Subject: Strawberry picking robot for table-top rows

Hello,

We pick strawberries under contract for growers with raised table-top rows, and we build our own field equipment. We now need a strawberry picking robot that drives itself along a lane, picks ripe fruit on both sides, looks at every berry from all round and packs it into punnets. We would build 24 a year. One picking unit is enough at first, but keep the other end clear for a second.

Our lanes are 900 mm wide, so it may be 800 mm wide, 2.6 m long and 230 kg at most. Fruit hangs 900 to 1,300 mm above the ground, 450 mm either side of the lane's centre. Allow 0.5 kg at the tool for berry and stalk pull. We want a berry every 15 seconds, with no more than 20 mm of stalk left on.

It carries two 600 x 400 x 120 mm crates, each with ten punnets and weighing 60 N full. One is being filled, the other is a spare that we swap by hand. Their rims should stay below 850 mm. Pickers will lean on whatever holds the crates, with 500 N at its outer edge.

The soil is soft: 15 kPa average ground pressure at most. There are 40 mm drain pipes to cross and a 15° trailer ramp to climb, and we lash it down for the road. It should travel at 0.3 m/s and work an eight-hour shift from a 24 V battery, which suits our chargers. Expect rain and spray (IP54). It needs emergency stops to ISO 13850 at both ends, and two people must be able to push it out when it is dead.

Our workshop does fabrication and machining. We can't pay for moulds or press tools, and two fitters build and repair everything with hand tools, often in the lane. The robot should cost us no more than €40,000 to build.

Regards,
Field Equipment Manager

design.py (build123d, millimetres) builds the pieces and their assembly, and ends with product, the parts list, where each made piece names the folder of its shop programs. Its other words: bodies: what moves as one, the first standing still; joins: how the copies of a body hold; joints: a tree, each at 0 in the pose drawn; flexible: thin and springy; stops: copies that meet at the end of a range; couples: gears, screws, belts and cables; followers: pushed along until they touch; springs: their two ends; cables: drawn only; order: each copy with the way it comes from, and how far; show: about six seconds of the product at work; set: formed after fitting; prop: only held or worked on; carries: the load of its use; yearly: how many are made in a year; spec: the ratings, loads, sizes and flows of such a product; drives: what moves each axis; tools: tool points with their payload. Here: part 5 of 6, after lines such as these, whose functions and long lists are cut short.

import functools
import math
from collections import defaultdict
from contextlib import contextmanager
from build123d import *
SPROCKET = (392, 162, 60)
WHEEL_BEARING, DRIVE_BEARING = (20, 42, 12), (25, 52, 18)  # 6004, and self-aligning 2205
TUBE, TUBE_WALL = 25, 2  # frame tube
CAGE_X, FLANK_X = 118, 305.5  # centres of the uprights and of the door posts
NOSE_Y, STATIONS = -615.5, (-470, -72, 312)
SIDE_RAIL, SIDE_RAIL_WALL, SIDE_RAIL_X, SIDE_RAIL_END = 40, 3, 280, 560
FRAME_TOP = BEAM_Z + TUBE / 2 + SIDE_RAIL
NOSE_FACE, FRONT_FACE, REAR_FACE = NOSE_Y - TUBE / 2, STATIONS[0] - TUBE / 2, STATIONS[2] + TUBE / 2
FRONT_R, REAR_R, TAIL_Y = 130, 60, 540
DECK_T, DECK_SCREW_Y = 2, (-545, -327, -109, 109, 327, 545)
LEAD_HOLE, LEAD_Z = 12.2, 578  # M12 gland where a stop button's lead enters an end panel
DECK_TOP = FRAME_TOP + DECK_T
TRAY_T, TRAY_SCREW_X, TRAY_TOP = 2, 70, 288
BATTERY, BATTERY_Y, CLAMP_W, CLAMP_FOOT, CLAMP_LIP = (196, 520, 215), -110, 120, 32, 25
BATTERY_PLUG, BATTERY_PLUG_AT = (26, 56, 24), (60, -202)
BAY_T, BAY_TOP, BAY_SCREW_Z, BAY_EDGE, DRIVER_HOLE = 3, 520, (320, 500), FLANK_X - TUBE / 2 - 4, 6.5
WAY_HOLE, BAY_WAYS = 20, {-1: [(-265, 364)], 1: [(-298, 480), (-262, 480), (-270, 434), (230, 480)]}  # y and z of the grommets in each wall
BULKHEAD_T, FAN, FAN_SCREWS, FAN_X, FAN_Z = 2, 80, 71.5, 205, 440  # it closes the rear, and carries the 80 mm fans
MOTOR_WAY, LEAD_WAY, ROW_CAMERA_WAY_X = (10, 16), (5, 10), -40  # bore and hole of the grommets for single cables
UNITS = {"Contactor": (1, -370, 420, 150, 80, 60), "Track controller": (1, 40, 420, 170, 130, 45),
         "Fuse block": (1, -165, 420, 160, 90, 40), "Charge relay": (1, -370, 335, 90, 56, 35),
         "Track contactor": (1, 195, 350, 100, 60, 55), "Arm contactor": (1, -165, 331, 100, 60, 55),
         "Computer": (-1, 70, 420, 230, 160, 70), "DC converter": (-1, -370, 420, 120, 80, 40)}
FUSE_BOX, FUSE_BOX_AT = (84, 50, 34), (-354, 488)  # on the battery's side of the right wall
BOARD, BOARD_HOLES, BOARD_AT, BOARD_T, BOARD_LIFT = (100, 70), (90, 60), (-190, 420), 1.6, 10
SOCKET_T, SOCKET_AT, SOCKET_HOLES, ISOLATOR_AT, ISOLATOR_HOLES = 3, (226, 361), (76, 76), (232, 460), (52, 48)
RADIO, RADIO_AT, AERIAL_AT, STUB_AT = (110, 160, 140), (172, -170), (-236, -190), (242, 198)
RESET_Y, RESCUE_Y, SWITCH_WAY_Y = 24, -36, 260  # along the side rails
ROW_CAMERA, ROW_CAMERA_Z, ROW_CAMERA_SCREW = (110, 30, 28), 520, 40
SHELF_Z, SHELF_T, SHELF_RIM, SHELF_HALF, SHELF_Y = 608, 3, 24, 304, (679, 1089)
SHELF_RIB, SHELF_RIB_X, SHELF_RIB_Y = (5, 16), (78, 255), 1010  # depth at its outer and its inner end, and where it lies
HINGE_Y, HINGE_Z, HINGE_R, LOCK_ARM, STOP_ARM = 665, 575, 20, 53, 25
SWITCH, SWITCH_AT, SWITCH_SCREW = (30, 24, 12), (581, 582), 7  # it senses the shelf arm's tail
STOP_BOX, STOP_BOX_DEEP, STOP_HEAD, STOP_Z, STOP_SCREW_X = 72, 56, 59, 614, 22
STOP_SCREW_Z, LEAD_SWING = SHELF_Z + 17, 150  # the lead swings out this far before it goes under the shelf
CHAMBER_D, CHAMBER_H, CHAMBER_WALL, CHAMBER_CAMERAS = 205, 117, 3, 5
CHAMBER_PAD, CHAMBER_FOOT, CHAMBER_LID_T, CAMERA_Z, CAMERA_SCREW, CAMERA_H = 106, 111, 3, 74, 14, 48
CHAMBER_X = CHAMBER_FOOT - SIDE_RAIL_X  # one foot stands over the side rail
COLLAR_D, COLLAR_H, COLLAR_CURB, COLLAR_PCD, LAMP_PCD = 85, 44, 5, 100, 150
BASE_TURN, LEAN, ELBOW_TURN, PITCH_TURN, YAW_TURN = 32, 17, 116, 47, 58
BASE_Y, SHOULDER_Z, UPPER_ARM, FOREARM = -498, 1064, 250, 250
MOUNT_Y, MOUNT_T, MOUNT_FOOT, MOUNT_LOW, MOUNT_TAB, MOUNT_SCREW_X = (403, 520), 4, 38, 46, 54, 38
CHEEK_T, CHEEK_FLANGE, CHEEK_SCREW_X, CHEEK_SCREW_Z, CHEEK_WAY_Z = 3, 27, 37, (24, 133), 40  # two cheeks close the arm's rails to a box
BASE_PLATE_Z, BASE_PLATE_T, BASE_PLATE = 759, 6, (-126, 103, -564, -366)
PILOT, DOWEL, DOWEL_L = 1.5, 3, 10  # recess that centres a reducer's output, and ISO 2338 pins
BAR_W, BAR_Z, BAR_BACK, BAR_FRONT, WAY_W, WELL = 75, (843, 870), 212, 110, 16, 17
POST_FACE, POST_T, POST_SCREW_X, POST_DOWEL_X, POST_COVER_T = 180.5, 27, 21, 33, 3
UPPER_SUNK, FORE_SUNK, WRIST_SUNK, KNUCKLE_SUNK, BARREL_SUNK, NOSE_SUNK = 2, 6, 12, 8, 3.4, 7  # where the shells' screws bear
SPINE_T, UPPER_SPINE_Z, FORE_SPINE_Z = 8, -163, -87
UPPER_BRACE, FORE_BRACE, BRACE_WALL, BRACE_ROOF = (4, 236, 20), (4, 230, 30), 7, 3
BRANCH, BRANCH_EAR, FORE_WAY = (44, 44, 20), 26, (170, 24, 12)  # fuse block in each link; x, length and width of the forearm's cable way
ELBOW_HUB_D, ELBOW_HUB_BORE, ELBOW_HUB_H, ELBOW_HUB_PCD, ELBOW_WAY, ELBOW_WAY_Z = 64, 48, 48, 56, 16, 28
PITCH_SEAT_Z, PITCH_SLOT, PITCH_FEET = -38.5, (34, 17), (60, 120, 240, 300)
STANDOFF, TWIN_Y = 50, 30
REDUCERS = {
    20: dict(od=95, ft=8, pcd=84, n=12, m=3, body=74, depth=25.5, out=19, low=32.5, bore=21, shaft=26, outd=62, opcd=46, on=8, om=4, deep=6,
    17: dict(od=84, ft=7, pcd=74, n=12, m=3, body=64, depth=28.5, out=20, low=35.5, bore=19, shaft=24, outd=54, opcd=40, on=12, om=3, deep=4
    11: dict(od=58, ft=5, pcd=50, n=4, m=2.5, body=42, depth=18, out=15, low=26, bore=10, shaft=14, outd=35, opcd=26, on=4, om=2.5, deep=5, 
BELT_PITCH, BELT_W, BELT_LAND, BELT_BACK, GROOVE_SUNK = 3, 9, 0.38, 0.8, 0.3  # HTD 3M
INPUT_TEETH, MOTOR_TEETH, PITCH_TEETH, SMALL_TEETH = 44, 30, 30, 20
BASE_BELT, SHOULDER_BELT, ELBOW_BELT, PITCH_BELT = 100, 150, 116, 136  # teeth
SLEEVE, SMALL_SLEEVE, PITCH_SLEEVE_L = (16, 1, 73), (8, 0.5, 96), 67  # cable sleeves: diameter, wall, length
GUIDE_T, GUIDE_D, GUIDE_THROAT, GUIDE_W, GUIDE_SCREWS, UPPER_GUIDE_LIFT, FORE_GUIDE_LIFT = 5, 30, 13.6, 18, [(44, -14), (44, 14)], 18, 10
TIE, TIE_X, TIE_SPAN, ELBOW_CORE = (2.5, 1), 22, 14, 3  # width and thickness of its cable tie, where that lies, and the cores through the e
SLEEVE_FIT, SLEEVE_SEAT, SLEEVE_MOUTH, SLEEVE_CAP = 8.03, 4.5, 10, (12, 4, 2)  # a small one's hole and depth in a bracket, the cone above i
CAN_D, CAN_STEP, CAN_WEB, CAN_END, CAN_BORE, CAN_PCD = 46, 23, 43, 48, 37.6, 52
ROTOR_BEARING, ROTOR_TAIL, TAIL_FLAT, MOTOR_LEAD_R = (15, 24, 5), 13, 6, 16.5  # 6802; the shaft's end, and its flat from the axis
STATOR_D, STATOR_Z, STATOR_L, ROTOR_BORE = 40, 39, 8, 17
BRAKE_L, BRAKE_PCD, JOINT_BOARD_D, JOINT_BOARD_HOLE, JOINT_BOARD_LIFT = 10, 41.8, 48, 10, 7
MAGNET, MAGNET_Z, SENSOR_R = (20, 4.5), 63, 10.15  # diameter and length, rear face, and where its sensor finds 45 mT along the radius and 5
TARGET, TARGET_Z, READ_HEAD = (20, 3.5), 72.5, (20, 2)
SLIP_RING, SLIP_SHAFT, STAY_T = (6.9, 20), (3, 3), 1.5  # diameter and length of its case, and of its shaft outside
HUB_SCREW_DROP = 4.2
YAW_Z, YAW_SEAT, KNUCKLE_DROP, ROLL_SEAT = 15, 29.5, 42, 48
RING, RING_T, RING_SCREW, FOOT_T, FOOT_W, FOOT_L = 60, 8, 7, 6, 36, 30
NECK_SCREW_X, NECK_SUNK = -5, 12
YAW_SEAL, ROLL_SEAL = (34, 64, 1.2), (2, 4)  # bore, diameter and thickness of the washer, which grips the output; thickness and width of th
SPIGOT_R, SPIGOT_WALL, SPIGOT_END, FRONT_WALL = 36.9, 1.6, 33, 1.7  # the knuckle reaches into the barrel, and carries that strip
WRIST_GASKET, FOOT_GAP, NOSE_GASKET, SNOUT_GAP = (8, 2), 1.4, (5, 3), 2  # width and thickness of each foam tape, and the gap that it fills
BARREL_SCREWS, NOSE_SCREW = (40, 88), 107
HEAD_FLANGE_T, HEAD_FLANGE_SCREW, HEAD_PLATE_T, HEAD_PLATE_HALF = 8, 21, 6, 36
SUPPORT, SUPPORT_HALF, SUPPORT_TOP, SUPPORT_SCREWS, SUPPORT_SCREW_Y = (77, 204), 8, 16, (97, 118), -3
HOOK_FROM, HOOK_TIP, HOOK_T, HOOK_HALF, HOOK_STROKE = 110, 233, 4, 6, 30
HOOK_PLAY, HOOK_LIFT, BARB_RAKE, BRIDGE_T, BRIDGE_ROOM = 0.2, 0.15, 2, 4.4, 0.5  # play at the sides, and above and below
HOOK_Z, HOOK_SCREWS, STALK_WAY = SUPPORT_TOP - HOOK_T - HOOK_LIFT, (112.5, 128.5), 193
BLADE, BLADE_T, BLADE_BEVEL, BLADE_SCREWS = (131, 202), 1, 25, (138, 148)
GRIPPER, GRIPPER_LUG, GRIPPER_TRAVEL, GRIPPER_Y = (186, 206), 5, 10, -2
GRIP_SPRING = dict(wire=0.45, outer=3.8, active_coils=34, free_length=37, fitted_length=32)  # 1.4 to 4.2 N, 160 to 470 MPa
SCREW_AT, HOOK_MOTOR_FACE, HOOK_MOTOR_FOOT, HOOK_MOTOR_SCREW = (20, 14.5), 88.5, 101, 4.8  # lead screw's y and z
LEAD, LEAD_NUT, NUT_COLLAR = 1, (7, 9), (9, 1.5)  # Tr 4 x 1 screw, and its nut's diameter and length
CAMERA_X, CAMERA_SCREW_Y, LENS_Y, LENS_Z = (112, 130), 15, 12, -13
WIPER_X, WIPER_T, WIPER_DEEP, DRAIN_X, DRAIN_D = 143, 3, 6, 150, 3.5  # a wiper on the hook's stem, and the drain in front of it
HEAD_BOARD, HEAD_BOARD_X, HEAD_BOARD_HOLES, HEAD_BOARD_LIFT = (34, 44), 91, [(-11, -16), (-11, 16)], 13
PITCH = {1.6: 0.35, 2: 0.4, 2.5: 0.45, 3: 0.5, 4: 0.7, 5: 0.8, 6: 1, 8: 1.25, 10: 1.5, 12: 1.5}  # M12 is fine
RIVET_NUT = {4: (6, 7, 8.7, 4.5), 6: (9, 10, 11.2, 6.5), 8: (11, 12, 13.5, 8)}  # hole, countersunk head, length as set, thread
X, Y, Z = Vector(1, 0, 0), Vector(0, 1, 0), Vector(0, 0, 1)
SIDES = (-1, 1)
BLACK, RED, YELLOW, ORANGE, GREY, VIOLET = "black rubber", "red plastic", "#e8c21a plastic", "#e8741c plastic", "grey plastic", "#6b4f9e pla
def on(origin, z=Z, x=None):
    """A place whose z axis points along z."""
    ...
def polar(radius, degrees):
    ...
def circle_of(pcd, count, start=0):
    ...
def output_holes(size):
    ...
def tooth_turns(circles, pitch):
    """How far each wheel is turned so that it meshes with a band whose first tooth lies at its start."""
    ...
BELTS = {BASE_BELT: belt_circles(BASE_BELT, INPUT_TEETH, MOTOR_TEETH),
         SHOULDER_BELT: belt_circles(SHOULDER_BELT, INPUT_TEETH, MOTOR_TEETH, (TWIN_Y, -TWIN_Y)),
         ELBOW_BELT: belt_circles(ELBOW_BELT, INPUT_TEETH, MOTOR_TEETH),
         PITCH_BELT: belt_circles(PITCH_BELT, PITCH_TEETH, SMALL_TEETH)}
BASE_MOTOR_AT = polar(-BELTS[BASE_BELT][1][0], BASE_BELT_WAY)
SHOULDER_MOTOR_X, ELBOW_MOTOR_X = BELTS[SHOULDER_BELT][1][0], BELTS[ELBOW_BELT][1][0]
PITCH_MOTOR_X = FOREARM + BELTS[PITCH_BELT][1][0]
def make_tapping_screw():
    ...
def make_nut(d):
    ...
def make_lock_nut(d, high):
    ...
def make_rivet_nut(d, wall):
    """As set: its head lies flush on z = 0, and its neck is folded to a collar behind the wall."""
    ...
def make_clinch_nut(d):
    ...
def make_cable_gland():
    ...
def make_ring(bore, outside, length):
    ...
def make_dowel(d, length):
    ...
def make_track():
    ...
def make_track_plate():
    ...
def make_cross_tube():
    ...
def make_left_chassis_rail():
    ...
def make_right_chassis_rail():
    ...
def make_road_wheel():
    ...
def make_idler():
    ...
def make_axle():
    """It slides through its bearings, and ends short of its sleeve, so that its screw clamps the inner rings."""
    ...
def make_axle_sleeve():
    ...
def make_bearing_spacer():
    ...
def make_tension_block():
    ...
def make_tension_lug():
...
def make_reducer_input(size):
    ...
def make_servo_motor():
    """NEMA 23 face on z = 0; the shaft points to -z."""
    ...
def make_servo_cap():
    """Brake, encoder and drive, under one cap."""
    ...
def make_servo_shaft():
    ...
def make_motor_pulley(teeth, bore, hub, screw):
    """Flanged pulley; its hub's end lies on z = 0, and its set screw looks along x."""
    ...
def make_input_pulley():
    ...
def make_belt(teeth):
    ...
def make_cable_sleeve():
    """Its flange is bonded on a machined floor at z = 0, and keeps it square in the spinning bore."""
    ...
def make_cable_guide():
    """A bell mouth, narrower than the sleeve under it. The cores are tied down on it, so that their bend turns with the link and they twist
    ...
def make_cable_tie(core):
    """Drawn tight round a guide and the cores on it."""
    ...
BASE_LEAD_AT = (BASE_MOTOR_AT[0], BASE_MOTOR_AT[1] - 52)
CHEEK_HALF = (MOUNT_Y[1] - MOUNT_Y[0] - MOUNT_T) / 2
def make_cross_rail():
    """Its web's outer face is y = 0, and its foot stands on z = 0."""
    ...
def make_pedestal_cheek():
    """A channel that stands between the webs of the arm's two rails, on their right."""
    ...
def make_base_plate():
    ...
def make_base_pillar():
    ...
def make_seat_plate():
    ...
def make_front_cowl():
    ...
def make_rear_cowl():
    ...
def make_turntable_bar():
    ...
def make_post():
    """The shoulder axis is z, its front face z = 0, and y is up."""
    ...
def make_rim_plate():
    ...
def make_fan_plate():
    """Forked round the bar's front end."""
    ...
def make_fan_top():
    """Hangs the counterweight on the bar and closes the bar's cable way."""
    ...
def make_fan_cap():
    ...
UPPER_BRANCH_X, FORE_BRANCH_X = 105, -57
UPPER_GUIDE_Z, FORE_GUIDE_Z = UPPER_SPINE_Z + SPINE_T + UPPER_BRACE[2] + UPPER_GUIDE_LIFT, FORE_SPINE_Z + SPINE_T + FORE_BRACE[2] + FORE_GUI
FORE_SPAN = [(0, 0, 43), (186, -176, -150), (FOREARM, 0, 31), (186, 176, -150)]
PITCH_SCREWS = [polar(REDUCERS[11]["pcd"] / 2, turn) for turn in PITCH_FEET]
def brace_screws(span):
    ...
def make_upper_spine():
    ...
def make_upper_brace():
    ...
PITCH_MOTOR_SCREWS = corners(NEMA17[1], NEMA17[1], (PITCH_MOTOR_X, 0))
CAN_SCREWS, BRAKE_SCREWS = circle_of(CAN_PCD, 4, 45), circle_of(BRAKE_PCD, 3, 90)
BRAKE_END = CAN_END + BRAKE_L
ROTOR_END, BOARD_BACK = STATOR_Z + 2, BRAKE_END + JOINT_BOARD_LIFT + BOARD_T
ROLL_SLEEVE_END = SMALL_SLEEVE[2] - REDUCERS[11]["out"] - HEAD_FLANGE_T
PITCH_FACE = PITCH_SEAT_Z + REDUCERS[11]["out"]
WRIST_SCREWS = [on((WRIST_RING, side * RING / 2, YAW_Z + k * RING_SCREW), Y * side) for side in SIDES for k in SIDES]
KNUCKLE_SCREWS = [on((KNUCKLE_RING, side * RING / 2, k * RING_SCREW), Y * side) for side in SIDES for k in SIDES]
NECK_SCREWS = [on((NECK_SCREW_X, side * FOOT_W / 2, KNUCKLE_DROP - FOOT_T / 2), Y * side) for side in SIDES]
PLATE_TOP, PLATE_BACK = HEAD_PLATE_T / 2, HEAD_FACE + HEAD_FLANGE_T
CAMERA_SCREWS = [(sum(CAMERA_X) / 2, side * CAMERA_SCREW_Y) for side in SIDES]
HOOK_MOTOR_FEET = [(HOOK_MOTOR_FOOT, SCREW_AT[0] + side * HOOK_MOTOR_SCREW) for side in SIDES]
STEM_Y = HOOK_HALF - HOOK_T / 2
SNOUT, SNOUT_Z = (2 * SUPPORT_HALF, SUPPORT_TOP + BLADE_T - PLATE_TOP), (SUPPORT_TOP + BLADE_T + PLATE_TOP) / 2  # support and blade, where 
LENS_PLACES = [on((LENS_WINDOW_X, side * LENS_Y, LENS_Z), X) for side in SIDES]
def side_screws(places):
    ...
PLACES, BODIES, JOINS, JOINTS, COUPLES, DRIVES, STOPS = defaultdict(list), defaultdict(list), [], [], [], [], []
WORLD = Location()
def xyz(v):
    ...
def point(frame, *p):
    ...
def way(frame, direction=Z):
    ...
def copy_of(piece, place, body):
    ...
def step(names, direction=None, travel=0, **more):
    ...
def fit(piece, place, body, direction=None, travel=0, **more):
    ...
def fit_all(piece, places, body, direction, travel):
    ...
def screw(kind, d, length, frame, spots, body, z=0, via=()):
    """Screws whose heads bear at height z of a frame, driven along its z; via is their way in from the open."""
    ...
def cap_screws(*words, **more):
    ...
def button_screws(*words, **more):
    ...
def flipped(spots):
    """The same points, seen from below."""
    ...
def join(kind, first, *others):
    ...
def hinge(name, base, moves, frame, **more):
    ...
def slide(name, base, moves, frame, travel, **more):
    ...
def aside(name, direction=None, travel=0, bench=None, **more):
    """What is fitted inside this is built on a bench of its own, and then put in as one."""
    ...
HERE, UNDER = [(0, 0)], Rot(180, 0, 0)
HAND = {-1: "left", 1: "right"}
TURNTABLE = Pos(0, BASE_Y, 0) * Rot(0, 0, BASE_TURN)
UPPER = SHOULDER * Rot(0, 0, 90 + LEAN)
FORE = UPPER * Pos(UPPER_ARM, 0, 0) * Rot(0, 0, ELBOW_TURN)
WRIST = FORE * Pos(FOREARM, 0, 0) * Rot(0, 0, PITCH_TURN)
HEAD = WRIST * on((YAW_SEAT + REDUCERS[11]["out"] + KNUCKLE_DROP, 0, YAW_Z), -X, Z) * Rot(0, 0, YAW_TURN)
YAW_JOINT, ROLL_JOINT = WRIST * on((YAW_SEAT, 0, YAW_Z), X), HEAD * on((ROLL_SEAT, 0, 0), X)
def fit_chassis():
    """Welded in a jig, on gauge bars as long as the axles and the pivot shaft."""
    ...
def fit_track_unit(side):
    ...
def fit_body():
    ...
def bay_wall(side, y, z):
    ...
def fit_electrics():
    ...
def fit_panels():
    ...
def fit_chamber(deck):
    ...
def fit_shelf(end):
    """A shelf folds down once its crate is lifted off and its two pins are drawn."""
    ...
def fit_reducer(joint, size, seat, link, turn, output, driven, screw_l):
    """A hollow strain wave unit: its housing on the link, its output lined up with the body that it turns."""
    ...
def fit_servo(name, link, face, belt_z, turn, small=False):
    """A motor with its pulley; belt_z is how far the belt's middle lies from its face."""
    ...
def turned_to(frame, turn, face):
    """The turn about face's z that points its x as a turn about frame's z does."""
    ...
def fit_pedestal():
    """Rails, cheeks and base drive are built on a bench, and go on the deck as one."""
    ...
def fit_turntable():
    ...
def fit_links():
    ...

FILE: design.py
def fit_pitch_drive():
    """The belt is laid round the motor's pulley in the open brace. With the motor slid in, the reducer's pulley, which has no flange, drops into its slack loop."""
    seat, turns, s = FORE * Pos(FOREARM, 0, PITCH_SEAT_Z), tooth_turns(BELTS[PITCH_BELT], BELT_PITCH), REDUCERS[11]
    back, belt_z, ahead = FORE * Pos(0, 0, FORE_SPINE_Z) * UNDER, -s["low"] - 5.25, way(FORE)
    top = FORE * Pos(0, 0, FORE_SPINE_Z + SPINE_T)
    face_z, roof = FORE_SPINE_Z + SPINE_T + FORE_BRACE[2], top * Pos(0, 0, FORE_BRACE[2] - BRACE_ROOF)
    face = FORE * Pos(PITCH_MOTOR_X, 0, face_z) * Rot(0, 0, 90)
    with aside("forearm brace", ahead, 50):
        fit("Forearm brace", top, "forearm")
        motor, pulley = fit_servo("pitch motor", "forearm", face, face_z - PITCH_SEAT_Z - belt_z, turned_to(seat, turns[1], face), small=True)
        cap_screws(3, 8, roof * UNDER, PITCH_MOTOR_SCREWS, "forearm")
        belt = fit("Pitch belt", seat * Pos(0, 0, belt_z), "forearm", in_place="wound")
    cap_screws(4, 35, top, brace_screws(FORE_SPAN), "forearm", FORE_BRACE[2])
    fit("Pitch housing", seat, "forearm", ahead, 40)
    cap_screws(3, 16, back, [(FOREARM + x, y) for x, y in PITCH_SCREWS], "forearm")
    with aside("pitch reducer", ahead, 50):
        _, fasten = fit_reducer("pitch", 11, seat, "forearm", turns[0], WRIST * Pos(0, 0, PITCH_SEAT_Z), "wrist", 10)
        driven = fit("Pitch pulley", seat * Rot(0, 0, turns[0]), "pitch input", -ahead, 20)
        fit_set_screw(seat * Rot(0, 0, turns[0]), "pitch input")
    fasten()
    COUPLES.append({"follows": "pitch motor", "drive": "pitch input", "between": [pulley, driven], "belt": belt})
    # 0.06 N m at 6000 rpm and a 30 to 20 belt, less 0.015 N m of drag, through 100 to 1 at 80 %; the reducer sets the limit
    DRIVES.append({"joint": "pitch", "by": motor, "rated": 5, "peak": 11, "speed": 240, "brake": True})


def fit_set_screw(seat, body):
    """Bears on the flat of a small reducer's input."""
    s = REDUCERS[11]
    screw("Set screw", 3, 4, seat * on((s["shaft"] / 2 + 3.5, 0, -s["depth"] - HUB_SCREW_DROP), X), HERE, body)


def fit_small_drive(joint, link, seat, output, driven):
    """Frameless motor and strain wave unit in one housing."""
    rotor_body, out = f"{joint} input", way(seat)
    housing = fit("Joint housing", seat, link)
    stator, _ = step([copy_of("Stator", seat, link), copy_of("Windings", seat, link)], out, 50)
    join("glue", housing, stator)
    with aside(f"{joint} rotor", out, 70):
        _, fasten = fit_reducer(joint, 11, seat, link, 0, output, driven, 10)
        shaft = fit("Rotor shaft", seat, rotor_body, -out, 20)
        fit_set_screw(seat, rotor_body)
        rotor = fit("Rotor", seat, rotor_body, -out, 40)
        join("glue", shaft, rotor)
        race = seat * Pos(0, 0, -CAN_END)
        join("press", shaft, step([copy_of("Rotor bearing inner ring", race, rotor_body), copy_of("Rotor bearing outer ring", race, link)], -out, 25)[0])
    fasten()
    # 0.037 N m an ampere at 5000 rpm, less 0.015 N m of drag, through 100 to 1 at 80 %; the joint board gives 1.8 A all day and 3 A at most
    DRIVES.append({"joint": joint, "by": [stator, rotor], "rated": 4, "peak": 7.5, "speed": 300, "brake": True})


def fit_encoder_ring(piece, seat, z, length, tip, body):
    ring = seat * Pos(0, 0, -z)
    fit(piece, ring, body, -way(seat), 25)
    screw("Set screw", 2, 3, ring * on((tip + 3, 0, length / 2), X), HERE, body)


def close_small_joint(joint, link, seat):
    """Its screws in the bracket's ring, then brake and motor encoder, which all come off again backwards."""
    rotor_body = f"{joint} input"
    cap_screws(2.5, 12, seat * UNDER, CAN_SCREWS, link, CAN_STEP + RING_T)
    step([copy_of("Brake", seat, link), copy_of("Brake disc", seat, rotor_body)], -way(seat), 35)
    fit_encoder_ring("Motor encoder ring", seat, MAGNET_Z, MAGNET[1], TAIL_FLAT, rotor_body)


def fit_joint_board(joint, link, seat, driven, stay=0):
    """Its bush slides over the sleeve, and it is screwed down where it then lies: so it centres its sensors, and carries the sleeve's far end."""
    out, back = way(seat), seat * Pos(0, 0, -BRAKE_END) * UNDER
    face = back * Pos(0, 0, JOINT_BOARD_LIFT)
    fit_all("Joint board spacer", [back * Pos(*p) for p in flipped(BRAKE_SCREWS)], link, -out, 12)
    with aside(f"{joint} board", -out, 20):
        board = fit("Joint board", face, link)
        join("press", board, fit("Sleeve bush", face, link, -out, 10))
        join("solder", board, fit("Output encoder head", face * Pos(0, 0, BOARD_T), link, -out, 10))
    cap_screws(2, 25, back, flipped(BRAKE_SCREWS)[stay:], link, JOINT_BOARD_LIFT + BOARD_T)
    fit_encoder_ring("Output encoder ring", seat, TARGET_Z, TARGET[1], SMALL_SLEEVE[0] / 2, driven)


def fit_slip_ring(sleeve):
    """Supply, bus and camera pass it into the head, so that no lead twists as the head rolls."""
    out = way(ROLL_JOINT)
    join("glue", sleeve, step([copy_of("Slip ring case", ROLL_JOINT, "head"), copy_of("Slip ring shaft", ROLL_JOINT, "knuckle")], -out, 30)[0])
    fit("Slip ring stay", ROLL_JOINT, "knuckle", -out, 15)
    cap_screws(2, 25, ROLL_JOINT * UNDER, flipped(BRAKE_SCREWS)[:1], "knuckle", BOARD_BACK + STAY_T)


def fit_sleeve_cap(end, body, sleeve):
    join("press", sleeve, fit("Sleeve cap", end, body, -way(end), 20))


def fit_on_output(piece, foot, body, sleeve, length):
    """A bracket on a small reducer's output, with the sleeve that keeps the cables off the spinning bore."""
    with aside(piece.lower(), way(foot), length):
        part = fit(piece, foot, body)
        join("glue", part, fit(sleeve, foot * Pos(0, 0, SLEEVE_SEAT - length), body, -way(foot), 15))
    cap_screws(2.5, 10, foot, output_holes(11), body, FOOT_T)


def fit_halves(piece, frame, spots, sunk, length):
    halves = []
    for side in SIDES:
        halves.append(fit(f"{HAND[-side].title()} {piece} shell", frame, piece, way(frame, Y * side), 50))
        for spot in spots[side + 1:side + 3]:
            button_screws(3, length, frame * spot, HERE, piece, sunk)
    return halves


def fit_wrist():
    """The sleeve of yaw and of roll turns with the output, and carries the second encoder's target behind the board: each joint knows its angle at power-up."""
    foot, s = HEAD * Pos(0, 0, KNUCKLE_DROP) * UNDER, REDUCERS[11]
    hinge("pitch", "forearm", "wrist", WRIST, range=[-120 - PITCH_TURN, 120 - PITCH_TURN])
    hinge("yaw", "wrist", "knuckle", HEAD, range=[-120 - YAW_TURN, 120 - YAW_TURN])
    hinge("head roll", "knuckle", "head", ROLL_JOINT, range=[-360, 360])
    with aside("hand", way(YAW_JOINT), 70):
        fit_small_drive("yaw", "wrist", YAW_JOINT, foot * Pos(0, 0, -s["out"]), "knuckle")
        fit("Yaw seal", foot * Pos(0, 0, -YAW_SEAL[2]), "knuckle", way(YAW_JOINT), 10)
        fit_on_output("Knuckle bracket", foot, "knuckle", "Small cable sleeve", SMALL_SLEEVE[2])
        with aside("roll joint", way(ROLL_JOINT), 90):
            fit_small_drive("head roll", "knuckle", ROLL_JOINT, ROLL_JOINT, "head")
        close_small_joint("head roll", "knuckle", ROLL_JOINT)
        fit_head()
        fit_joint_board("head roll", "knuckle", ROLL_JOINT, "head", stay=1)
        fit_slip_ring("Small cable sleeve-2")
        halves = fit_halves("knuckle", HEAD, KNUCKLE_SCREWS, KNUCKLE_SUNK, 12)
        for spot in NECK_SCREWS:
            button_screws(3, 16, HEAD * spot, HERE, "knuckle", NECK_SUNK)
        join("glue", fit("Roll seal", HEAD * on((SPIGOT_END - 0.5, 0, 0), -X), "knuckle", in_place="wound"), *halves)
        close_head()
    close_small_joint("yaw", "wrist", YAW_JOINT)
    fit_joint_board("yaw", "wrist", YAW_JOINT, "knuckle")
    fit_sleeve_cap(YAW_JOINT * Pos(0, 0, s["out"] + SLEEVE_SEAT - SMALL_SLEEVE[2]), "knuckle", "Small cable sleeve-1")
    join("glue", "Wrist bracket-1", fit("Wrist gasket", WRIST * Pos(0, 0, PITCH_FACE + 0.5), "wrist", in_place="wound"))
    fit_halves("wrist", WRIST, WRIST_SCREWS, WRIST_SUNK, 16)


def close_head():
    ahead = way(HEAD, X)
    fit("Head barrel", HEAD, "head", ahead, 220)
    for spot in side_screws(BARREL_SCREWS):
        button_screws(3, 8, HEAD * spot, HERE, "head", BARREL_SUNK)
    join("glue", "Blade-1", fit("Nose gasket", HEAD * on((WIPER_X - NOSE_GASKET[0] / 2, 0, SNOUT_Z), X), "head", in_place="wound"))
    with aside("nose", ahead, 220):
        nose = fit("Head nose", HEAD, "head")
        join("glue", nose, *fit_all("Lens window", [HEAD * place for place in LENS_PLACES], "head", ahead, 10))
    for spot in side_screws([NOSE_SCREW]):
        button_screws(3, 12, HEAD * spot, HERE, "head", NOSE_SUNK)


def fit_head():
    flange, ahead = ROLL_JOINT * Pos(0, 0, REDUCERS[11]["out"]), way(HEAD, X)
    with aside("head frame", ahead, 120):
        hub = fit("Head flange", flange, "head")
        fit("Head plate", HEAD, "head", ahead, 50)
        cap_screws(3, 10, flange * UNDER, [(side * HEAD_FLANGE_SCREW, 0) for side in SIDES], "head", -3.2)
        join("glue", hub, fit("Small cable sleeve", flange * Pos(0, 0, HEAD_FLANGE_T - SMALL_SLEEVE[2]), "head", -ahead, 60))
    cap_screws(2.5, 10, flange, output_holes(11), "head", HEAD_FLANGE_T - 2.5)
    support = fit("Hook support", HEAD, "head", Z, 50)
    cap_screws(3, 10, HEAD * UNDER, [(x, -SUPPORT_SCREW_Y) for x in SUPPORT_SCREWS], "head", PLATE_TOP - 3.2)
    fit("Stereo camera", HEAD, "head", -Z, 40)
    cap_screws(3, 8, HEAD, CAMERA_SCREWS, "head", PLATE_TOP - 3.2)
    under = HEAD * Pos(HEAD_BOARD_X, 0, -PLATE_TOP) * UNDER
    fit_all("Head board spacer", [under * Pos(*p) for p in HEAD_BOARD_HOLES], "head", -Z, 40)
    fit("Head board", under * Pos(0, 0, HEAD_BOARD_LIFT), "head", -Z, 40)
    cap_screws(2.5, 20, under, HEAD_BOARD_HOLES, "head", HEAD_BOARD_LIFT + BOARD_T)
    fit("Hook wiper", HEAD * on((WIPER_X - WIPER_T / 2, 0, 0), X), "head", Z, 40)
    hook = fit("Hook", HEAD * Pos(0, 0, HOOK_Z), "hook", Z, 40)
    gripper = fit("Gripper", HEAD * Pos(0, 0, HOOK_Z), "gripper", Z, 40)
    fit("Gripper spring", GRIP_SPRING_SEAT, "head", Z, 40)
    blade = fit("Blade", HEAD * Pos(0, 0, SUPPORT_TOP), "head", Z, 40)
    button_screws(2.5, 8, HEAD, [(x, SUPPORT_SCREW_Y) for x in BLADE_SCREWS], "head", SUPPORT_TOP + BLADE_T)
    face = HEAD * on((HOOK_MOTOR_FACE, *SCREW_AT), X)
    with aside("hook drive", Z, 40):
        fit("Hook motor bracket", HEAD, "head")
        motor = step([copy_of("Hook motor", face, "head"), copy_of("Lead screw", face, "lead screw")], -ahead, 50)
        cap_screws(1.6, 4, face, [(side * HOOK_MOTOR_SCREW, 0) for side in SIDES], "head", 1.5)
        with aside("carriage", ahead, 25):
            carriage = fit("Hook carriage", HEAD, "hook")
            nut = fit("Lead nut", HEAD * on((BLADE[0], *SCREW_AT), X), "hook", ahead, 12)
            join("press", carriage, nut)
    button_screws(2.5, 6, HEAD, HOOK_MOTOR_FEET, "head", PLATE_TOP + 1.5)
    cap_screws(2, 8, HEAD, [(x, STEM_Y) for x in HOOK_SCREWS], "hook", HOOK_Z + HOOK_T + BRIDGE_T)
    line = HEAD * on((BLADE[1], 0, HOOK_Z + HOOK_T / 2), X)
    slide("hook", "head", "hook", line, [-HOOK_STROKE, 0])
    slide("gripper", "head", "gripper", line, [-GRIPPER_TRAVEL, 0])
    hinge("lead screw", "head", "lead screw", face)
    COUPLES.append({"follows": "lead screw", "drive": "hook", "ratio": -360 / LEAD, "between": [motor[1], nut], "unit": True})
    STOPS.extend([{"joint": "hook", "at": 0, "between": [carriage, blade]}, {"joint": "hook", "at": -HOOK_STROKE, "between": [hook, support]}])
    STOPS.extend({"joint": "gripper", "at": at, "between": [gripper, support]} for at in (0, -GRIPPER_TRAVEL))
    DRIVES.append({"joint": "hook", "by": motor, "rated": 24, "peak": 45, "speed": 28})


GRIP_SPRING_SEAT = HEAD * on((GRIPPER[0] - GRIP_SPRING["fitted_length"], GRIPPER_Y, HOOK_Z + HOOK_T / 2), X)


def fit_robot():
    # Screws in the drives and the running gear, and all set screws, go in with medium threadlocker, which no join names
    fit_chassis()
    for side in SIDES:
        fit_track_unit(side)
    fit_body()
    fit_electrics()
    fit_chamber(fit_panels())
    fit_pedestal()
    fit_turntable()
    fit_links()
    fit_wrist()
    for end in SIDES:
        fit_shelf(end)


def copies(piece, shape):
    return [place * shape for place in PLACES[piece]]


def female(d, places, depth):
    """The tapped holes of a bought unit."""
    return [{"male": False, "d": d, "pitch": PITCH[d], "from": point(p, 0, 0, 0), "to": point(p, 0, 0, -depth)} for p in places]


def male(d, start, end):
    return [{"male": True, "d": d, "pitch": PITCH[d], "from": [0, 0, start], "to": [0, 0, end]}]


def rivet_nut_thread(d):
    length, thread = RIVET_NUT[d][2:]
    return female(d, [Pos(0, 0, thread - length)], thread)


def output_threads(size):
    return female(REDUCERS[size]["om"], [Pos(*p, REDUCERS[size]["out"]) for p in output_holes(size)], REDUCERS[size]["deep"])


def input_threads(size):
    return female(3, [on((*p, -REDUCERS[size]["low"]), -Z) for p in circle_of(REDUCERS[size]["ipcd"], 6)], 4.5)


fit_robot()


# In the sleeves the cores lie loose, so that they twist; they end in screw terminals. The camera's lead, of micro-coaxial cores, is one length from computer to slip ring, with 1 mm
# board plugs that pass every bore. In the bays they are tied to the frame. Each run is drawn as one round cable, without its plugs and ties
CABLES = []


def run(body, frame, *corners_):
    return [(body, (frame * Pos(*corner)).position) for corner in corners_]


def cable(d, finish, *runs):
    """A cable along straight runs, bent to three diameters' radius at each corner."""
    stops = [stop for part in runs for stop in part]
    ways = [(b - a).normalized() for (_, a), (_, b) in zip(stops, stops[1:])]
    through = [[stops[0][0], xyz(stops[0][1]), xyz(ways[0])]]
    for (body, at), before, after in zip(stops[1:], ways, ways[1:]):
        reach = 3.05 * d * math.tan(math.radians(before.get_angle(after)) / 2)
        for spot, heading in ((at - before * reach, before), (at + after * reach, after)):
            if (spot - Vector(through[-1][1])).length > 1:
                through.append([body, xyz(spot), xyz(heading)])
    CABLES.append({"d": d, "finish": finish, "through": [*through, [stops[-1][0], xyz(stops[-1][1]), xyz(ways[-1])]]})


def inside(*corners_):
    return run("body", WORLD, *corners_)


def terminal(name, along, level):
    """From a unit's terminal strip straight up to a level."""
    side, y, z, _, high, _ = UNITS[name]
    x = side * (CAGE_X + TUBE / 2 + BAY_T + 19)
    return inside((x, y + along, z + high / 2 + 4), (x, y + along, level))

def lid_plug(name, along, up, out):
    """From a unit's lid straight out into its bay."""
    side, y, z, _, _, deep = UNITS[name]
    return run("body", bay_wall(side, y, z), (side * along, up, deep), (side * along, up, deep + out))


def board_plug(y, z, out):
    """From the interface board straight out into its bay."""
    return run("body", bay_wall(-1, *BOARD_AT), (y, z, BOARD_LIFT + BOARD_T), (y, z, out))


def stop_circuit(k, *corners_):
    """The last stretch of a thin lead: under the deck, in a lane of its own, to the contactor's relay."""
    lane, level = 185 + 7 * k, FRAME_TOP - 10
    return inside(*[(x, y, level) for x, y in corners_], (lane, 5 * k - 336, level), (lane, -368 - 7 * k, level)) + terminal("Contactor", 2 - 7 * k, level)[::-1]


def wire_supply():
    over, back, (ix, iz), (sx, sz) = FRAME_TOP - 22, FRONT_FACE - SOCKET_T, ISOLATOR_AT, SOCKET_AT
    (plus, minus, charge, _), (px, py), poles = BAY_WAYS[1], BATTERY_PLUG_AT, TRAY_Z + TRAY_T + BATTERY[2] + BATTERY_PLUG[2]
    (fy, fz), lid = FUSE_BOX_AT, CAGE_X + TUBE / 2 - FUSE_BOX[2]
    cable(10, RED, inside((px, BATTERY_Y + py - 14, poles), (px, fy + 16, fz), (lid, fy + 16, fz)))
    cable(10, RED, inside((lid, fy - 16, fz), (25, fy - 16, fz), (25, *plus), (ix + 8, *plus), (ix + 8, -400, iz + 6), (ix + 8, back + 36, iz + 6)))
    cable(10, RED, inside((ix - 10, back + 36, iz - 6), (ix - 10, -400, iz - 6), (ix - 6, -300, 410)), lid_plug("Fuse block", -45, -10, 50)[::-1])
    cable(10, BLACK, inside((px, BATTERY_Y + py + 14, poles), (px, *minus), (240, *minus)), lid_plug("Fuse block", -15, 18, 66)[::-1])
    cable(10, RED, terminal("Fuse block", -52, 530), terminal("Contactor", 47, 530)[::-1])
    cable(10, RED, terminal("Contactor", 33, over), terminal("Track controller", -70, over)[1:], inside((248, 50, 500)), lid_plug("Track contactor", -20, 8, 60)[::-1])
    cable(10, RED, terminal("Track contactor", 0, 525), terminal("Track controller", 52, 525)[::-1])
    cable(10, BLACK, terminal("Fuse block", 50, 521), terminal("Track controller", -58, 521)[::-1])
    cable(6, RED, terminal("Fuse block", -38, 548), inside((192, -215, 539), (192, -335, 539)), terminal("Contactor", 20, 548)[::-1])
    cable(6, RED, terminal("Contactor", 11, 548), inside((274, -350, 548)), lid_plug("Arm contactor", -20, 8, 86)[::-1])
    cable(6, RED, lid_plug("Arm contactor", 20, 8, 25), lid_plug("Fuse block", 20, -20, 40)[::-1])  # to the second bar
    cable(4, GREY, lid_plug("Arm contactor", -20, -12, 40), inside((228, -300, 319)), lid_plug("Contactor", 45, -26, 35)[::-1])  # coils and mirror contacts
    cable(4, GREY, lid_plug("Track contactor", -20, -14, 50), inside((238, 100, 308), (238, -305, 308)), lid_plug("Contactor", 33, -26, 45)[::-1])
    cable(8, ORANGE, inside((sx, back + 30, sz), (sx, -415, sz)), lid_plug("Charge relay", -12, -8, 57)[::-1])
    cable(5, RED, lid_plug("Charge relay", 8, 12, 85), inside((253, *charge), (lid + 8, *charge), (lid + 16, fy, charge[1]), (lid + 16, fy, fz - FUSE_BOX[1] / 2)))
    cable(5, BLACK, lid_plug("Charge relay", 22, -8, 40), lid_plug("Fuse block", -15, -25, 35)[::-1])
    cable(3, GREY, lid_plug("Charge relay", -5, 16, 40), lid_plug("Contactor", -5, -22, 15)[::-1])
    for x, _ in MOTOR_WAYS:
        motor = (x, SPROCKET[0] + math.copysign(12, x))
        cable(10, BLACK, terminal("Track controller", 15 + math.copysign(15, x), LEAD_Z), inside((x, 270, LEAD_Z)), run("chassis", WORLD, (*motor, LEAD_Z), (*motor, SPROCKET[1] + 259)))
    cable(6, BLACK, terminal("Fuse block", 28, 530), inside((90, -137, 530)), terminal("DC converter", 28, 530)[::-1])


def wire_rover():
    (left,), right, level = BAY_WAYS[-1], BAY_WAYS[1][-1], FRAME_TOP - 10
    cable(5, BLACK, terminal("DC converter", 10, 572), terminal("Computer", -88, 572)[::-1])
    cable(4, BLACK, terminal("DC converter", -10, 490), inside((-205, -350, 490)), board_plug(42, 20, 70)[::-1])
    cable(4, GREY, terminal("Computer", -70, 527), inside((-190, -40, 527), (-190, -120, 527)), board_plug(-42, 20, 56)[::-1])
    cable(4, GREY, board_plug(20, 27, 40), stop_circuit(2, (-173.5, -210), (130, -300)))
    cable(4, VIOLET, board_plug(0, 27, 40), inside((-173.5, -190, 566), (100, -100, 566)), terminal("Track controller", -46, 566)[::-1])
    fan = REAR_FACE - 25
    cable(3, BLACK, board_plug(-20, -27, 100), inside((-233.5, -170, 335), (-233.5, 240, 335), (-FAN_X, 270, FAN_Z), (-FAN_X, fan, FAN_Z)))
    cable(3, BLACK, board_plug(0, -27, 50), inside((-183.5, left[0], 393), (-183.5, *left), (-80, *left), (-80, left[0], 400), (0, *right), (FAN_X, *right), (FAN_X, 270, FAN_Z), (FAN_X, fan, FAN_Z)))
    cable(5, BLACK, inside((*RADIO_AT, DECK_TOP), (*RADIO_AT, 586), (RADIO_AT[0] - 10, -130, 587), (100, -60, 584), (0, 60, 584)), terminal("Computer", 20, 584)[::-1])
    cable(4, BLACK, inside((*AERIAL_AT, DECK_TOP), (*AERIAL_AT, 582), (0, -180, 582), (RADIO_AT[0] - 9, RADIO_AT[1] - 4, 585.5), (RADIO_AT[0] - 9, RADIO_AT[1] - 4, DECK_TOP)))
    cable(4, BLACK, inside((*STUB_AT, DECK_TOP - 10), (*STUB_AT, 570), (RADIO_AT[0] + 9, RADIO_AT[1], 570), (RADIO_AT[0] + 9, RADIO_AT[1], DECK_TOP)))
    cable(5, GREY, inside((0, TAIL_Y - 10, ROW_CAMERA_Z), (0, 480, ROW_CAMERA_Z), (ROW_CAMERA_WAY_X, 380, LEAD_Z), (ROW_CAMERA_WAY_X, 285, LEAD_Z), (-80, 230, 550)), terminal("Computer", 70, 550)[::-1])
    drum = Pos(CHAMBER_X, 0, DECK_TOP)
    for k, (*hole, d) in enumerate(CHAMBER_WAYS):
        turn = (360 * k / CHAMBER_CAMERAS + 180) % 360 - 180
        round_drum = [(*polar(124 + abs(turn) / 9, turn * f), 8) for f in (0.8, 0.6, 0.4, 0.2) if turn]
        cable(d, BLACK, run("body", drum, (*polar(CHAMBER_PAD + 10, turn), CAMERA_Z - CAMERA_H / 2), (*polar(CHAMBER_PAD + 10, turn), 14), *round_drum),
              inside((*hole, DECK_TOP + 14), (*hole, 550 - 5 * k)), terminal("Computer", 8 * k - 50, 550 - 5 * k)[::-1])
    lamp, down = polar(LAMP_PCD / 2, LAMP_LEAD[1]), polar(*LAMP_LEAD)
    cable(3, BLACK, run("body", drum, (*lamp, CHAMBER_H - 5), (*lamp, CHAMBER_H - 14), (*down, CHAMBER_H - 32), (*down, -14)), inside((-165, -170, DECK_TOP - 14)), board_plug(-20, 27, 31.5)[::-1])
    rail, middle = SIDE_RAIL_X - SIDE_RAIL / 2, FRAME_TOP - SIDE_RAIL / 2
    for end in SIDES:
        frame, name, z, skin = Rot(0, 0, 180 * (end < 0)), "front shelf" if end < 0 else "rear shelf", LEAD_Z, -NOSE_FACE if end < 0 else TAIL_Y
        gland, under = SHELF_Y[1] + 22, SHELF_Z - 3
        home = stop_circuit(0, (40, -420), (70, -336)) if end < 0 else inside((0, 290, z)) + stop_circuit(3, (10, 240), (60, -230), (150, -290))
        cable(5, YELLOW, run(name, frame, (-STOP_BOX / 2 - 12, gland, STOP_Z - 20), (-75, gland, STOP_Z - 20), (-LEAD_SWING, SHELF_Y[1] - 30, under), (0, SHELF_RIB_Y, under), (0, SHELF_Y[0] + 40, under)),
              run("body", frame, (0, HINGE_Y + 16, z - 8), (0, HINGE_Y - 6, z), (0, skin - 30, z)), home)
        x, way_y = SIDE_RAIL_X + SIDE_RAIL / 2 - SWITCH[2] + 3, end * SWITCH_WAY_Y
        cable(3, YELLOW, inside((x, end * (SWITCH_AT[0] - SWITCH[0] / 2), middle - 7), (x - 17, end * (SIDE_RAIL_END - 8), middle - 7), (x - 17, way_y + end * 40, middle - 4), (x - 17, way_y, middle), (rail - 20 - 6 * end, way_y, middle)),
              stop_circuit(5 + (end < 0), (rail - 28 - 4 * end, way_y - 35)))
        cable(3, GREY, inside((end * (rail - 10), -end * RESET_Y, middle), (end * (rail - 42), -end * RESET_Y, middle)), stop_circuit(4 if end > 0 else 1, (end * (rail - 55), -110), *[(-205, -290)] * (end < 0)))
    cable(3, GREY, inside((10 - rail, RESCUE_Y, middle), (30 - rail, RESCUE_Y, middle), (30 - rail, -100, 564), (30 - rail, -147, 556)), terminal("Fuse block", 18, 556)[::-1])
    cable(4, GREY, inside((rail - 10, -RESCUE_Y, middle), (rail - 26, -RESCUE_Y, middle), (rail - 26, 0, 568), (rail - 26, -296, 568)), stop_circuit(7))


def to_base_motor(lane):
    """From inside the pedestal through its left cheek and the base plate to the motor's socket."""
    (x, y), socket, cheek = BASE_LEAD_AT, BASE_MOTOR_AT[1] - 24, (-MOUNT_Y[0] - CHEEK_HALF - BASE_Y - lane, DECK_TOP + CHEEK_WAY_Z)
    return run("body", Pos(0, BASE_Y, 0), (lane - 34, *cheek), (lane - 75, *cheek), (x + lane, y, 670), (x + lane, y, 779.5), (x + lane, socket, 779.5), (x + lane, socket, BASE_PLATE_Z + 8))


def wire_trunk():
    """From the bays to the fuse block in the upper arm, and on to the one in the forearm. The camera's lead passes both, and its way so far is given back."""
    bar, post, column, grommet = BAR_Z[1] - 6, POST_FACE + POST_T - 4, Pos(0, BASE_Y, 0), DECK_CABLE_AT[1] - BASE_Y
    near, hub, far = UPPER_GUIDE_Z + GUIDE_T + TRUNK[0][0] / 2, UPPER_SPINE_Z + SPINE_T + ELBOW_WAY_Z, FORE_GUIDE_Z + GUIDE_T + ELBOW_CORE / 2
    upper, fore, half_block, cheek = hub + 4, FORE_SPINE_Z + SPINE_T + BRANCH[2], BRANCH[0] / 2, DECK_TOP + CHEEK_WAY_Z
    plus, minus, bus, camera = (out for out, _, _ in TRUNK_WAYS[:-1])

    def through_deck(out, level, top=660):
        return run("body", column, (out, grommet, level), (out, grommet, top))

    def through_shoulder(x):
        return (run("body", column, (x, 0, 715), (x, 0, 770)) + run("turntable", TURNTABLE, (x, 0, bar), (x, post, bar), (x, post, SHOULDER_Z), (x, POST_FACE - 10, SHOULDER_Z))
                + run("upper arm", UPPER, (0, -x, near), (GUIDE_SCREWS[0][0] + 10, -x, near)))

    def through_elbow(x):
        return run("upper arm", UPPER, (190, -x, hub), (UPPER_ARM, -x, hub), (UPPER_ARM, -x, FORE_SPINE_Z)) + run("forearm", FORE, (0, x, far), (-TIE_X - 10, x, far))

    # The bus goes into the base motor's socket and out of it again, so that it has no stub
    _, out, d = TRUNK_WAYS[-1]
    cable(d, BLACK, terminal("Fuse block", 8, 538), inside((60, -157, 538)), run("body", column, (0, grommet + out, 538), (0, grommet + out, cheek - 12), (-26, grommet + out, cheek)), to_base_motor(-4))
    cable(TRUNK[2][0], VIOLET, board_plug(10, 27, 30), inside((-163.5, -200, 545)), through_deck(bus, 545, cheek - 6), to_base_motor(0))
    sources = [terminal("Fuse block", -14, 545) + inside((70, -179, 545)) + through_deck(plus, 530), terminal("Fuse block", -4, 545) + inside((76, -169, 551)) + through_deck(minus, 551),
               to_base_motor(4)[::-1]]
    for (d, x, finish), source in zip(TRUNK, sources):
        cable(d, finish, source, through_shoulder(x), run("upper arm", UPPER, (76, -2.5 * x, upper), (UPPER_BRANCH_X - half_block, -2.5 * x, upper)))
        cable(min(d, ELBOW_CORE), finish, run("upper arm", UPPER, (UPPER_BRANCH_X + half_block, -2.5 * x, upper), (150, -2.5 * x, upper)), through_elbow(x),
              run("forearm", FORE, (FORE_BRANCH_X, 2 * x, far), (FORE_BRANCH_X, 2 * x, fore)))
    for side in SIDES:
        x, low = SHOULDER_MOTOR_X + 24, UPPER_SPINE_Z + SPINE_T + 8.5
        cable(4, BLACK, run("upper arm", UPPER, (UPPER_BRANCH_X - 8, side * half_block, upper), (UPPER_BRANCH_X - 8, side * 44, upper), (0, side * 48, upper), (-45, side * 48, low), (-80, side * TWIN_Y, low), (x, side * TWIN_Y, low), (x, side * TWIN_Y, UPPER_SPINE_Z + STANDOFF)))
    x, beside = TRUNK[-1][1], (-half_block - 4, upper + 6)
    return (terminal("Computer", -78, 578) + inside((-110, -260, 572), (-10, -400, 562)) + through_deck(camera, 562) + through_shoulder(x)
            + run("upper arm", UPPER, (72, *beside), (140, *beside)) + through_elbow(x))


def wire_wrist(camera_lead):
    """From the forearm's fuse block to its motors, and through the wrist to the head."""
    block_z, over, behind, half_block = FORE_SPINE_Z + SPINE_T + 12, FORE_SPINE_Z + SPINE_T + FORE_BRACE[2] + 7, FORE_SPINE_Z - 5, BRANCH[0] / 2
    yaw_board, roll_board, shaft_end = YAW_SEAT - BOARD_BACK, ROLL_SEAT - BOARD_BACK, ROLL_SEAT - ROLL_SLEEVE_END - SLIP_SHAFT[1]
    board_z, mouth_x, case_end = -PLATE_TOP - HEAD_BOARD_LIFT, PLATE_BACK + 11, ROLL_SEAT - ROLL_SLEEVE_END + SLIP_RING[1]

    def over_brace(x, side, out):
        return run("forearm", FORE, (x, side * half_block, block_z), (x, side * (out + 11), block_z), (-12, side * (out + 11), over), (50, side * out, over))

    def to_knuckle(out, y):
        return (run("forearm", FORE, (108 + y, out, over), (138 + y, y, over), (FORE_WAY[0], y, over), (FORE_WAY[0], y, behind), (FOREARM, y, behind), (FOREARM, y, -72)),
                run("wrist", WRIST, (0, y, -11.3), (-40, y, -11.3), (-55, y, -1.5), (-55, y, YAW_Z), (-20, y, YAW_Z)), run("knuckle", HEAD, (0, y, 27.3)))

    def into_slip_ring(y, z):
        return run("knuckle", HEAD, (shaft_end - 5.5, y, z), (shaft_end - 5.5, y, 0), (shaft_end, y, 0))

    x = ELBOW_MOTOR_X + 24
    cable(4, BLACK, run("forearm", FORE, (FORE_BRANCH_X - half_block, 0, block_z), (x, 0, block_z), (x, 0, FORE_SPINE_Z + STANDOFF)))
    cable(4, BLACK, over_brace(FORE_BRANCH_X + 12, -1, 24.5), run("forearm", FORE, (PITCH_MOTOR_X - 4, -24.5, over)))
    # Supply, bus and brake release core run to the roll board, with a spliced spur for the yaw board: no board carries another joint's current
    cable(3.2, BLACK, over_brace(FORE_BRANCH_X + 16, 1, 24), *to_knuckle(24, -1.2), run("knuckle", HEAD, (-16, -8, 27.3), (-29, -15, 17), (-29, -16, 0), (roll_board, -16, 0)))
    cable(2.4, BLACK, run("wrist", WRIST, (-55, -1.2, YAW_Z - 10), (-50, -16, YAW_Z), (yaw_board, -16, YAW_Z)))
    cable(1.8, GREY, camera_lead, run("forearm", FORE, (-TIE_X - 10, 30, over + 6), (-12, 37.6, over + 6), (50, 26.6, over)), *to_knuckle(26.6, 1.7), run("knuckle", HEAD, (-26, 1.7, 27.3)), into_slip_ring(0.9, 8))
    cable(1.8, BLACK, run("knuckle", HEAD, (roll_board, -0.9, -18), (-29, -0.9, -18)), into_slip_ring(-0.9, -8))
    cable(1.8, BLACK, run("head", HEAD, (case_end, -1.2, 0), (mouth_x, -1.2, 0), (mouth_x, -1.2, board_z)))
    cable(1.8, GREY, run("head", HEAD, (case_end, 1.2, 0), (mouth_x - 5, 1.2, 0), (mouth_x + 4, 1.2, -9), (CAMERA_X[0], 1.2, -9)))
    cable(1.6, RED, run("head", HEAD, (mouth_x - 3, 6, board_z), (mouth_x - 7, 6, -4), (mouth_x - 7, 6, SCREW_AT[1]), (mouth_x - 7, SCREW_AT[0] - 6.5, SCREW_AT[1])))
    for body, seat in (("wrist", YAW_JOINT), ("knuckle", ROLL_JOINT)):
        board = -BRAKE_END - JOINT_BOARD_LIFT
        cable(2.4, BLACK, run(body, seat, (MOTOR_LEAD_R, 0, -STATOR_Z - 3.6), (MOTOR_LEAD_R, 0, board)))
        cable(1.6, RED, run(body, seat, (-19, 0, -BRAKE_END), (-19, 0, board)))
    for body, place in zip(("upper arm", "upper arm", "forearm"), PLACES["Servo cap"][1:]):  # brake and encoder leads
        for finish, start, z in ((YELLOW, 20, 56), (ORANGE, 170, 50)) if body == "upper arm" else ((RED, 50, 50),):
            turns = [start + 27 * k for k in range(5)]
            cable(2.5, finish, run(body, place, (*polar(24.4, turns[0]), 40), *[(*polar(24.4, turn), z) for turn in turns], (*polar(24.4, turns[-1]), 40)))


wire_supply()
wire_rover()
wire_wrist(wire_trunk())

if __name__ == "__main__":
    assembly = Compound(children=[
        *copies("Cross tube", make_cross_tube()),  # Cross tube
        *copies("Left chassis rail", make_left_chassis_rail()),  # Left chassis rail
        *copies("Right chassis rail", make_right_chassis_rail()),  # Right chassis rail
        *copies("Track plate", make_track_plate()),  # Track plate
        *copies("Tension lug", make_tension_lug()),  # Tension lug
        *copies("Road wheel", make_road_wheel()),  # Road wheel
        *copies("Wheel bearing outer ring", make_ring(27.2, *WHEEL_BEARING[1:])),  # Wheel bearing outer ring
        *copies("Wheel bearing inner ring", make_ring(WHEEL_BEARING[0], 27, WHEEL_BEARING[2])),  # Wheel bearing inner ring
        *copies("Axle", make_axle()),  # Axle
        *copies("Axle sleeve", make_axle_sleeve()),  # Axle sleeve
        *copies("Bearing spacer", make_bearing_spacer()),  # Bearing spacer
        *copies("Idler", make_idler()),  # Idler
        *copies("Tension block", make_tension_block()),  # Tension block
        *copies("Nut M8", make_nut(8)),  # Nut M8
        *copies("Sprocket hub", make_sprocket_hub()),  # Sprocket hub
        *copies("Sprocket", make_sprocket()),  # Sprocket
        *copies("Track motor", make_track_motor()),  # Track motor
        *copies("Track motor shaft", make_track_motor_shaft()),  # Track motor shaft
        *copies("Freewheel lever", make_freewheel_lever()),  # Freewheel lever
        *copies("Bearing cap", make_bearing_cap()),  # Bearing cap
        *copies("Drive bearing outer ring", make_ring(33.2, *DRIVE_BEARING[1:])),  # Drive bearing outer ring
        *copies("Drive bearing inner ring", make_ring(DRIVE_BEARING[0], 33, DRIVE_BEARING[2])),  # Drive bearing inner ring
        *copies("Track", make_track()),  # Track
        *copies("Keel", make_keel()),  # Keel
        *copies("Keel tie", make_keel_tie()),  # Keel tie
        *copies("Upright", make_upright()),  # Upright
        *copies("Sill", make_sill()),  # Sill
        *copies("Door post", make_door_post()),  # Door post
        *copies("Spring lug", make_spring_lug()),  # Spring lug
        *copies("Cross beam", make_cross_beam()),  # Cross beam
        *copies("Left nose post", make_left_nose_post()),  # Left nose post
        *copies("Nose tie", make_nose_tie()),  # Nose tie
        *copies("Right nose post", make_right_nose_post()),  # Right nose post
        *copies("Side rail", make_side_rail()),  # Side rail
        *copies("Bearer", make_bearer()),  # Bearer
        *copies("Pivot bush", make_pivot_bush()),  # Pivot bush
        *copies("Pivot shaft", make_pivot_shaft()),  # Pivot shaft
        *copies("Bulkhead", make_bulkhead()),  # Bulkhead
        *copies("Motor grommet", make_grommet(MOTOR_WAY[1], BULKHEAD_T, (0, 0, MOTOR_WAY[0]))),  # Motor grommet
        *copies("Lead grommet", make_grommet(LEAD_WAY[1], BULKHEAD_T, (0, 0, LEAD_WAY[0]))),  # Lead grommet
        *copies("Rail grommet", make_grommet(LEAD_WAY[1], SIDE_RAIL_WALL, (0, 0, 3))),  # Rail grommet
        *copies("Spring guide", make_spring_guide()),  # Spring guide
        *copies("Body spring", make_body_spring()),  # Body spring
        *copies("Spring post", make_spring_post()),  # Spring post
        *copies("Large washer", make_ring(8.4, 24, 2)),  # Large washer
        *copies("Battery tray", make_battery_tray()),  # Battery tray
        *copies("Clinch nut M5", make_clinch_nut(5)),  # Clinch nut M5
        *copies("Frame rivet nut M4", make_rivet_nut(4, TUBE_WALL)),  # Frame rivet nut M4
        *copies("Battery clamp", make_battery_clamp()),  # Battery clamp
        *copies("Foam pad", make_foam_pad()),  # Foam pad
        *copies("Battery", make_battery()),  # Battery
        *copies("Battery fuse box", make_battery_fuse_box()),  # Battery fuse box
        *copies("Left bay panel", make_left_bay_panel()),  # Left bay panel
        *copies("Clinch nut M4", make_clinch_nut(4)),  # Clinch nut M4
        *copies("Filter fan", make_filter_fan()),  # Filter fan
        *copies("Bay grommet", make_grommet(WAY_HOLE, BAY_T, (0, 0, 15))),  # Bay grommet
        *copies("Computer", make_unit("Computer", 16)),  # Computer
        *copies("DC converter", make_unit("DC converter", 8)),  # DC converter
        *copies("Clinch nut M3", make_clinch_nut(3)),  # Clinch nut M3
        *copies("Board spacer", make_ring(3.2, 6, BOARD_LIFT)),  # Board spacer
        *copies("Interface board", make_interface_board()),  # Interface board
        *copies("Right bay panel", make_right_bay_panel()),  # Right bay panel
        *copies("Front floor seal", make_floor_seal(STATIONS[1] - STATIONS[0] - TUBE - 1)),  # Front floor seal
        *copies("Rear floor seal", make_floor_seal(STATIONS[2] - STATIONS[1] - TUBE - 1)),  # Rear floor seal
        *copies("Contactor", make_unit("Contactor")),  # Contactor
        *copies("Track contactor", make_unit("Track contactor")),  # Track contactor
        *copies("Arm contactor", make_unit("Arm contactor")),  # Arm contactor
        *copies("Track controller", make_unit("Track controller", 10)),  # Track controller
        *copies("Fuse block", make_unit("Fuse block")),  # Fuse block
        *copies("Charge relay", make_unit("Charge relay")),  # Charge relay
        *copies("Socket panel", make_socket_panel()),  # Socket panel
        *copies("Charging socket", make_charging_socket()),  # Charging socket
        *copies("Isolator", make_isolator()),  # Isolator
        *copies("Isolator knob", make_isolator_knob()),  # Isolator knob
        *copies("Rear panel", make_rear_panel()),  # Rear panel
        *copies("Row camera", make_row_camera()),  # Row camera
        *copies("Cable gland", make_cable_gland()),  # Cable gland
        *copies("Gland nut", make_nut(12)),  # Gland nut
        *copies("Hatch", make_hatch()),  # Hatch
        *copies("Fixed leaf", make_fixed_leaf()),  # Fixed leaf
        *copies("Hatch leaf", make_hatch_leaf()),  # Hatch leaf
        *copies("Latch case", make_latch_case()),  # Latch case
        *copies("Latch pin", make_latch_pin()),  # Latch pin
        *copies("Front panel", make_front_panel()),  # Front panel
        *copies("Front door", make_front_door()),  # Front door
        *copies("Rear door", make_rear_door()),  # Rear door
        *copies("Door tape", make_door_tape()),  # Door tape
        *copies("Door buffer", make_door_buffer()),  # Door buffer
        *copies("Door pad", make_door_pad()),  # Door pad
        *copies("Lashing eye", make_lashing_eye()),  # Lashing eye
        *copies("Reset button", make_reset_button()),  # Reset button
        *copies("Release button", make_release_button()),  # Release button
        *copies("Transport switch", make_transport_switch()),  # Transport switch
        *copies("Deck", make_deck()),  # Deck
        *copies("Trunk grommet", make_grommet(DECK_HOLE, DECK_T, *TRUNK_WAYS)),  # Trunk grommet
        *copies("Chamber grommet", make_grommet(DECK_HOLE, DECK_T, *CHAMBER_WAYS)),  # Chamber grommet
        *copies("Small grommet", make_grommet(LAMP_HOLE, DECK_T, (0, 0, 3))),  # Small grommet
        *copies("Foot seal", make_foot_seal()),  # Foot seal
        *copies("Radio", make_radio()),  # Radio
        *copies("Lock nut M4", make_lock_nut(4, 5)),  # Lock nut M4
        *copies("Aerial", make_aerial()),  # Aerial
        *copies("Stub aerial", make_stub_aerial()),  # Stub aerial
        *copies("Vent hood", make_vent_hood()),  # Vent hood
        *copies("Chamber drum", make_chamber_drum()),  # Chamber drum
        *copies("Rail rivet nut M4", make_rivet_nut(4, SIDE_RAIL_WALL)),  # Rail rivet nut M4
        *copies("Cross rail", make_cross_rail()),  # Cross rail
        *copies("Pedestal cheek", make_pedestal_cheek()),  # Pedestal cheek
        *copies("Rail rivet nut M6", make_rivet_nut(6, SIDE_RAIL_WALL)),  # Rail rivet nut M6
        *copies("Rail rivet nut M8", make_rivet_nut(8, SIDE_RAIL_WALL)),  # Rail rivet nut M8
        *copies("Chamber base", make_chamber_base()),  # Chamber base
        *copies("Chamber camera", make_chamber_camera()),  # Chamber camera
        *copies("Tapping screw", make_tapping_screw()),  # Tapping screw
        *copies("Chamber lid", make_chamber_lid()),  # Chamber lid
        *copies("Ring lamp", make_ring_lamp()),  # Ring lamp
        *copies("Chamber collar", make_chamber_collar()),  # Chamber collar
        *copies("Base plate", make_base_plate()),  # Base plate
        *copies("Cable bush", make_cable_bush()),  # Cable bush
        *copies("Base pillar", make_base_pillar()),  # Base pillar
        *copies("Servo motor", make_servo_motor()),  # Servo motor
        *copies("Servo cap", make_servo_cap()),  # Servo cap
        *copies("Servo shaft", make_servo_shaft()),  # Servo shaft
        *copies("Motor pulley", make_motor_pulley(MOTOR_TEETH, 8, 20, 4)),  # Motor pulley
        *copies("Seat plate", make_seat_plate()),  # Seat plate
        *copies("Reducer 17 housing", make_reducer_housing(17)),  # Reducer 17 housing
        *copies("Reducer 17 output", make_reducer_output(17)),  # Reducer 17 output
        *copies("Reducer 17 input", make_reducer_input(17)),  # Reducer 17 input
        *copies("Input pulley", make_input_pulley()),  # Input pulley
        *copies("Base belt", make_belt(BASE_BELT)),  # Base belt
        *copies("Front cowl", make_front_cowl()),  # Front cowl
        *copies("Rear cowl", make_rear_cowl()),  # Rear cowl
        *copies("Turntable bar", make_turntable_bar()),  # Turntable bar
        *copies("Dowel", make_dowel(DOWEL, DOWEL_L)),  # Dowel
        *copies("Post", make_post()),  # Post
        *copies("Cable sleeve", make_cable_sleeve()),  # Cable sleeve
        *copies("Cable guide", make_cable_guide()),  # Cable guide
        *copies("Shoulder guide spacer", make_ring(3.2, 6, UPPER_GUIDE_LIFT)),  # Shoulder guide spacer
        *copies("Elbow guide spacer", make_ring(3.2, 6, FORE_GUIDE_LIFT)),  # Elbow guide spacer
        *copies("Shoulder cable tie", make_cable_tie(TRUNK[0][0])),  # Shoulder cable tie
        *copies("Elbow cable tie", make_cable_tie(ELBOW_CORE)),  # Elbow cable tie
        *copies("Fan top", make_fan_top()),  # Fan top
        *copies("Fan plate", make_fan_plate()),  # Fan plate
        *copies("Rim plate", make_rim_plate()),  # Rim plate
        *copies("Washer M6", make_ring(6.4, 12, 1.6)),  # Washer M6
        *copies("Lock nut M6", make_lock_nut(6, 7)),  # Lock nut M6
        *copies("Fan cap", make_fan_cap()),  # Fan cap
        *copies("Upper spine", make_upper_spine()),  # Upper spine
        *copies("Upper brace", make_upper_brace()),  # Upper brace
        *copies("Reducer 20 housing", make_reducer_housing(20)),  # Reducer 20 housing
        *copies("Reducer 20 output", make_reducer_output(20)),  # Reducer 20 output
        *copies("Reducer 20 input", make_reducer_input(20)),  # Reducer 20 input
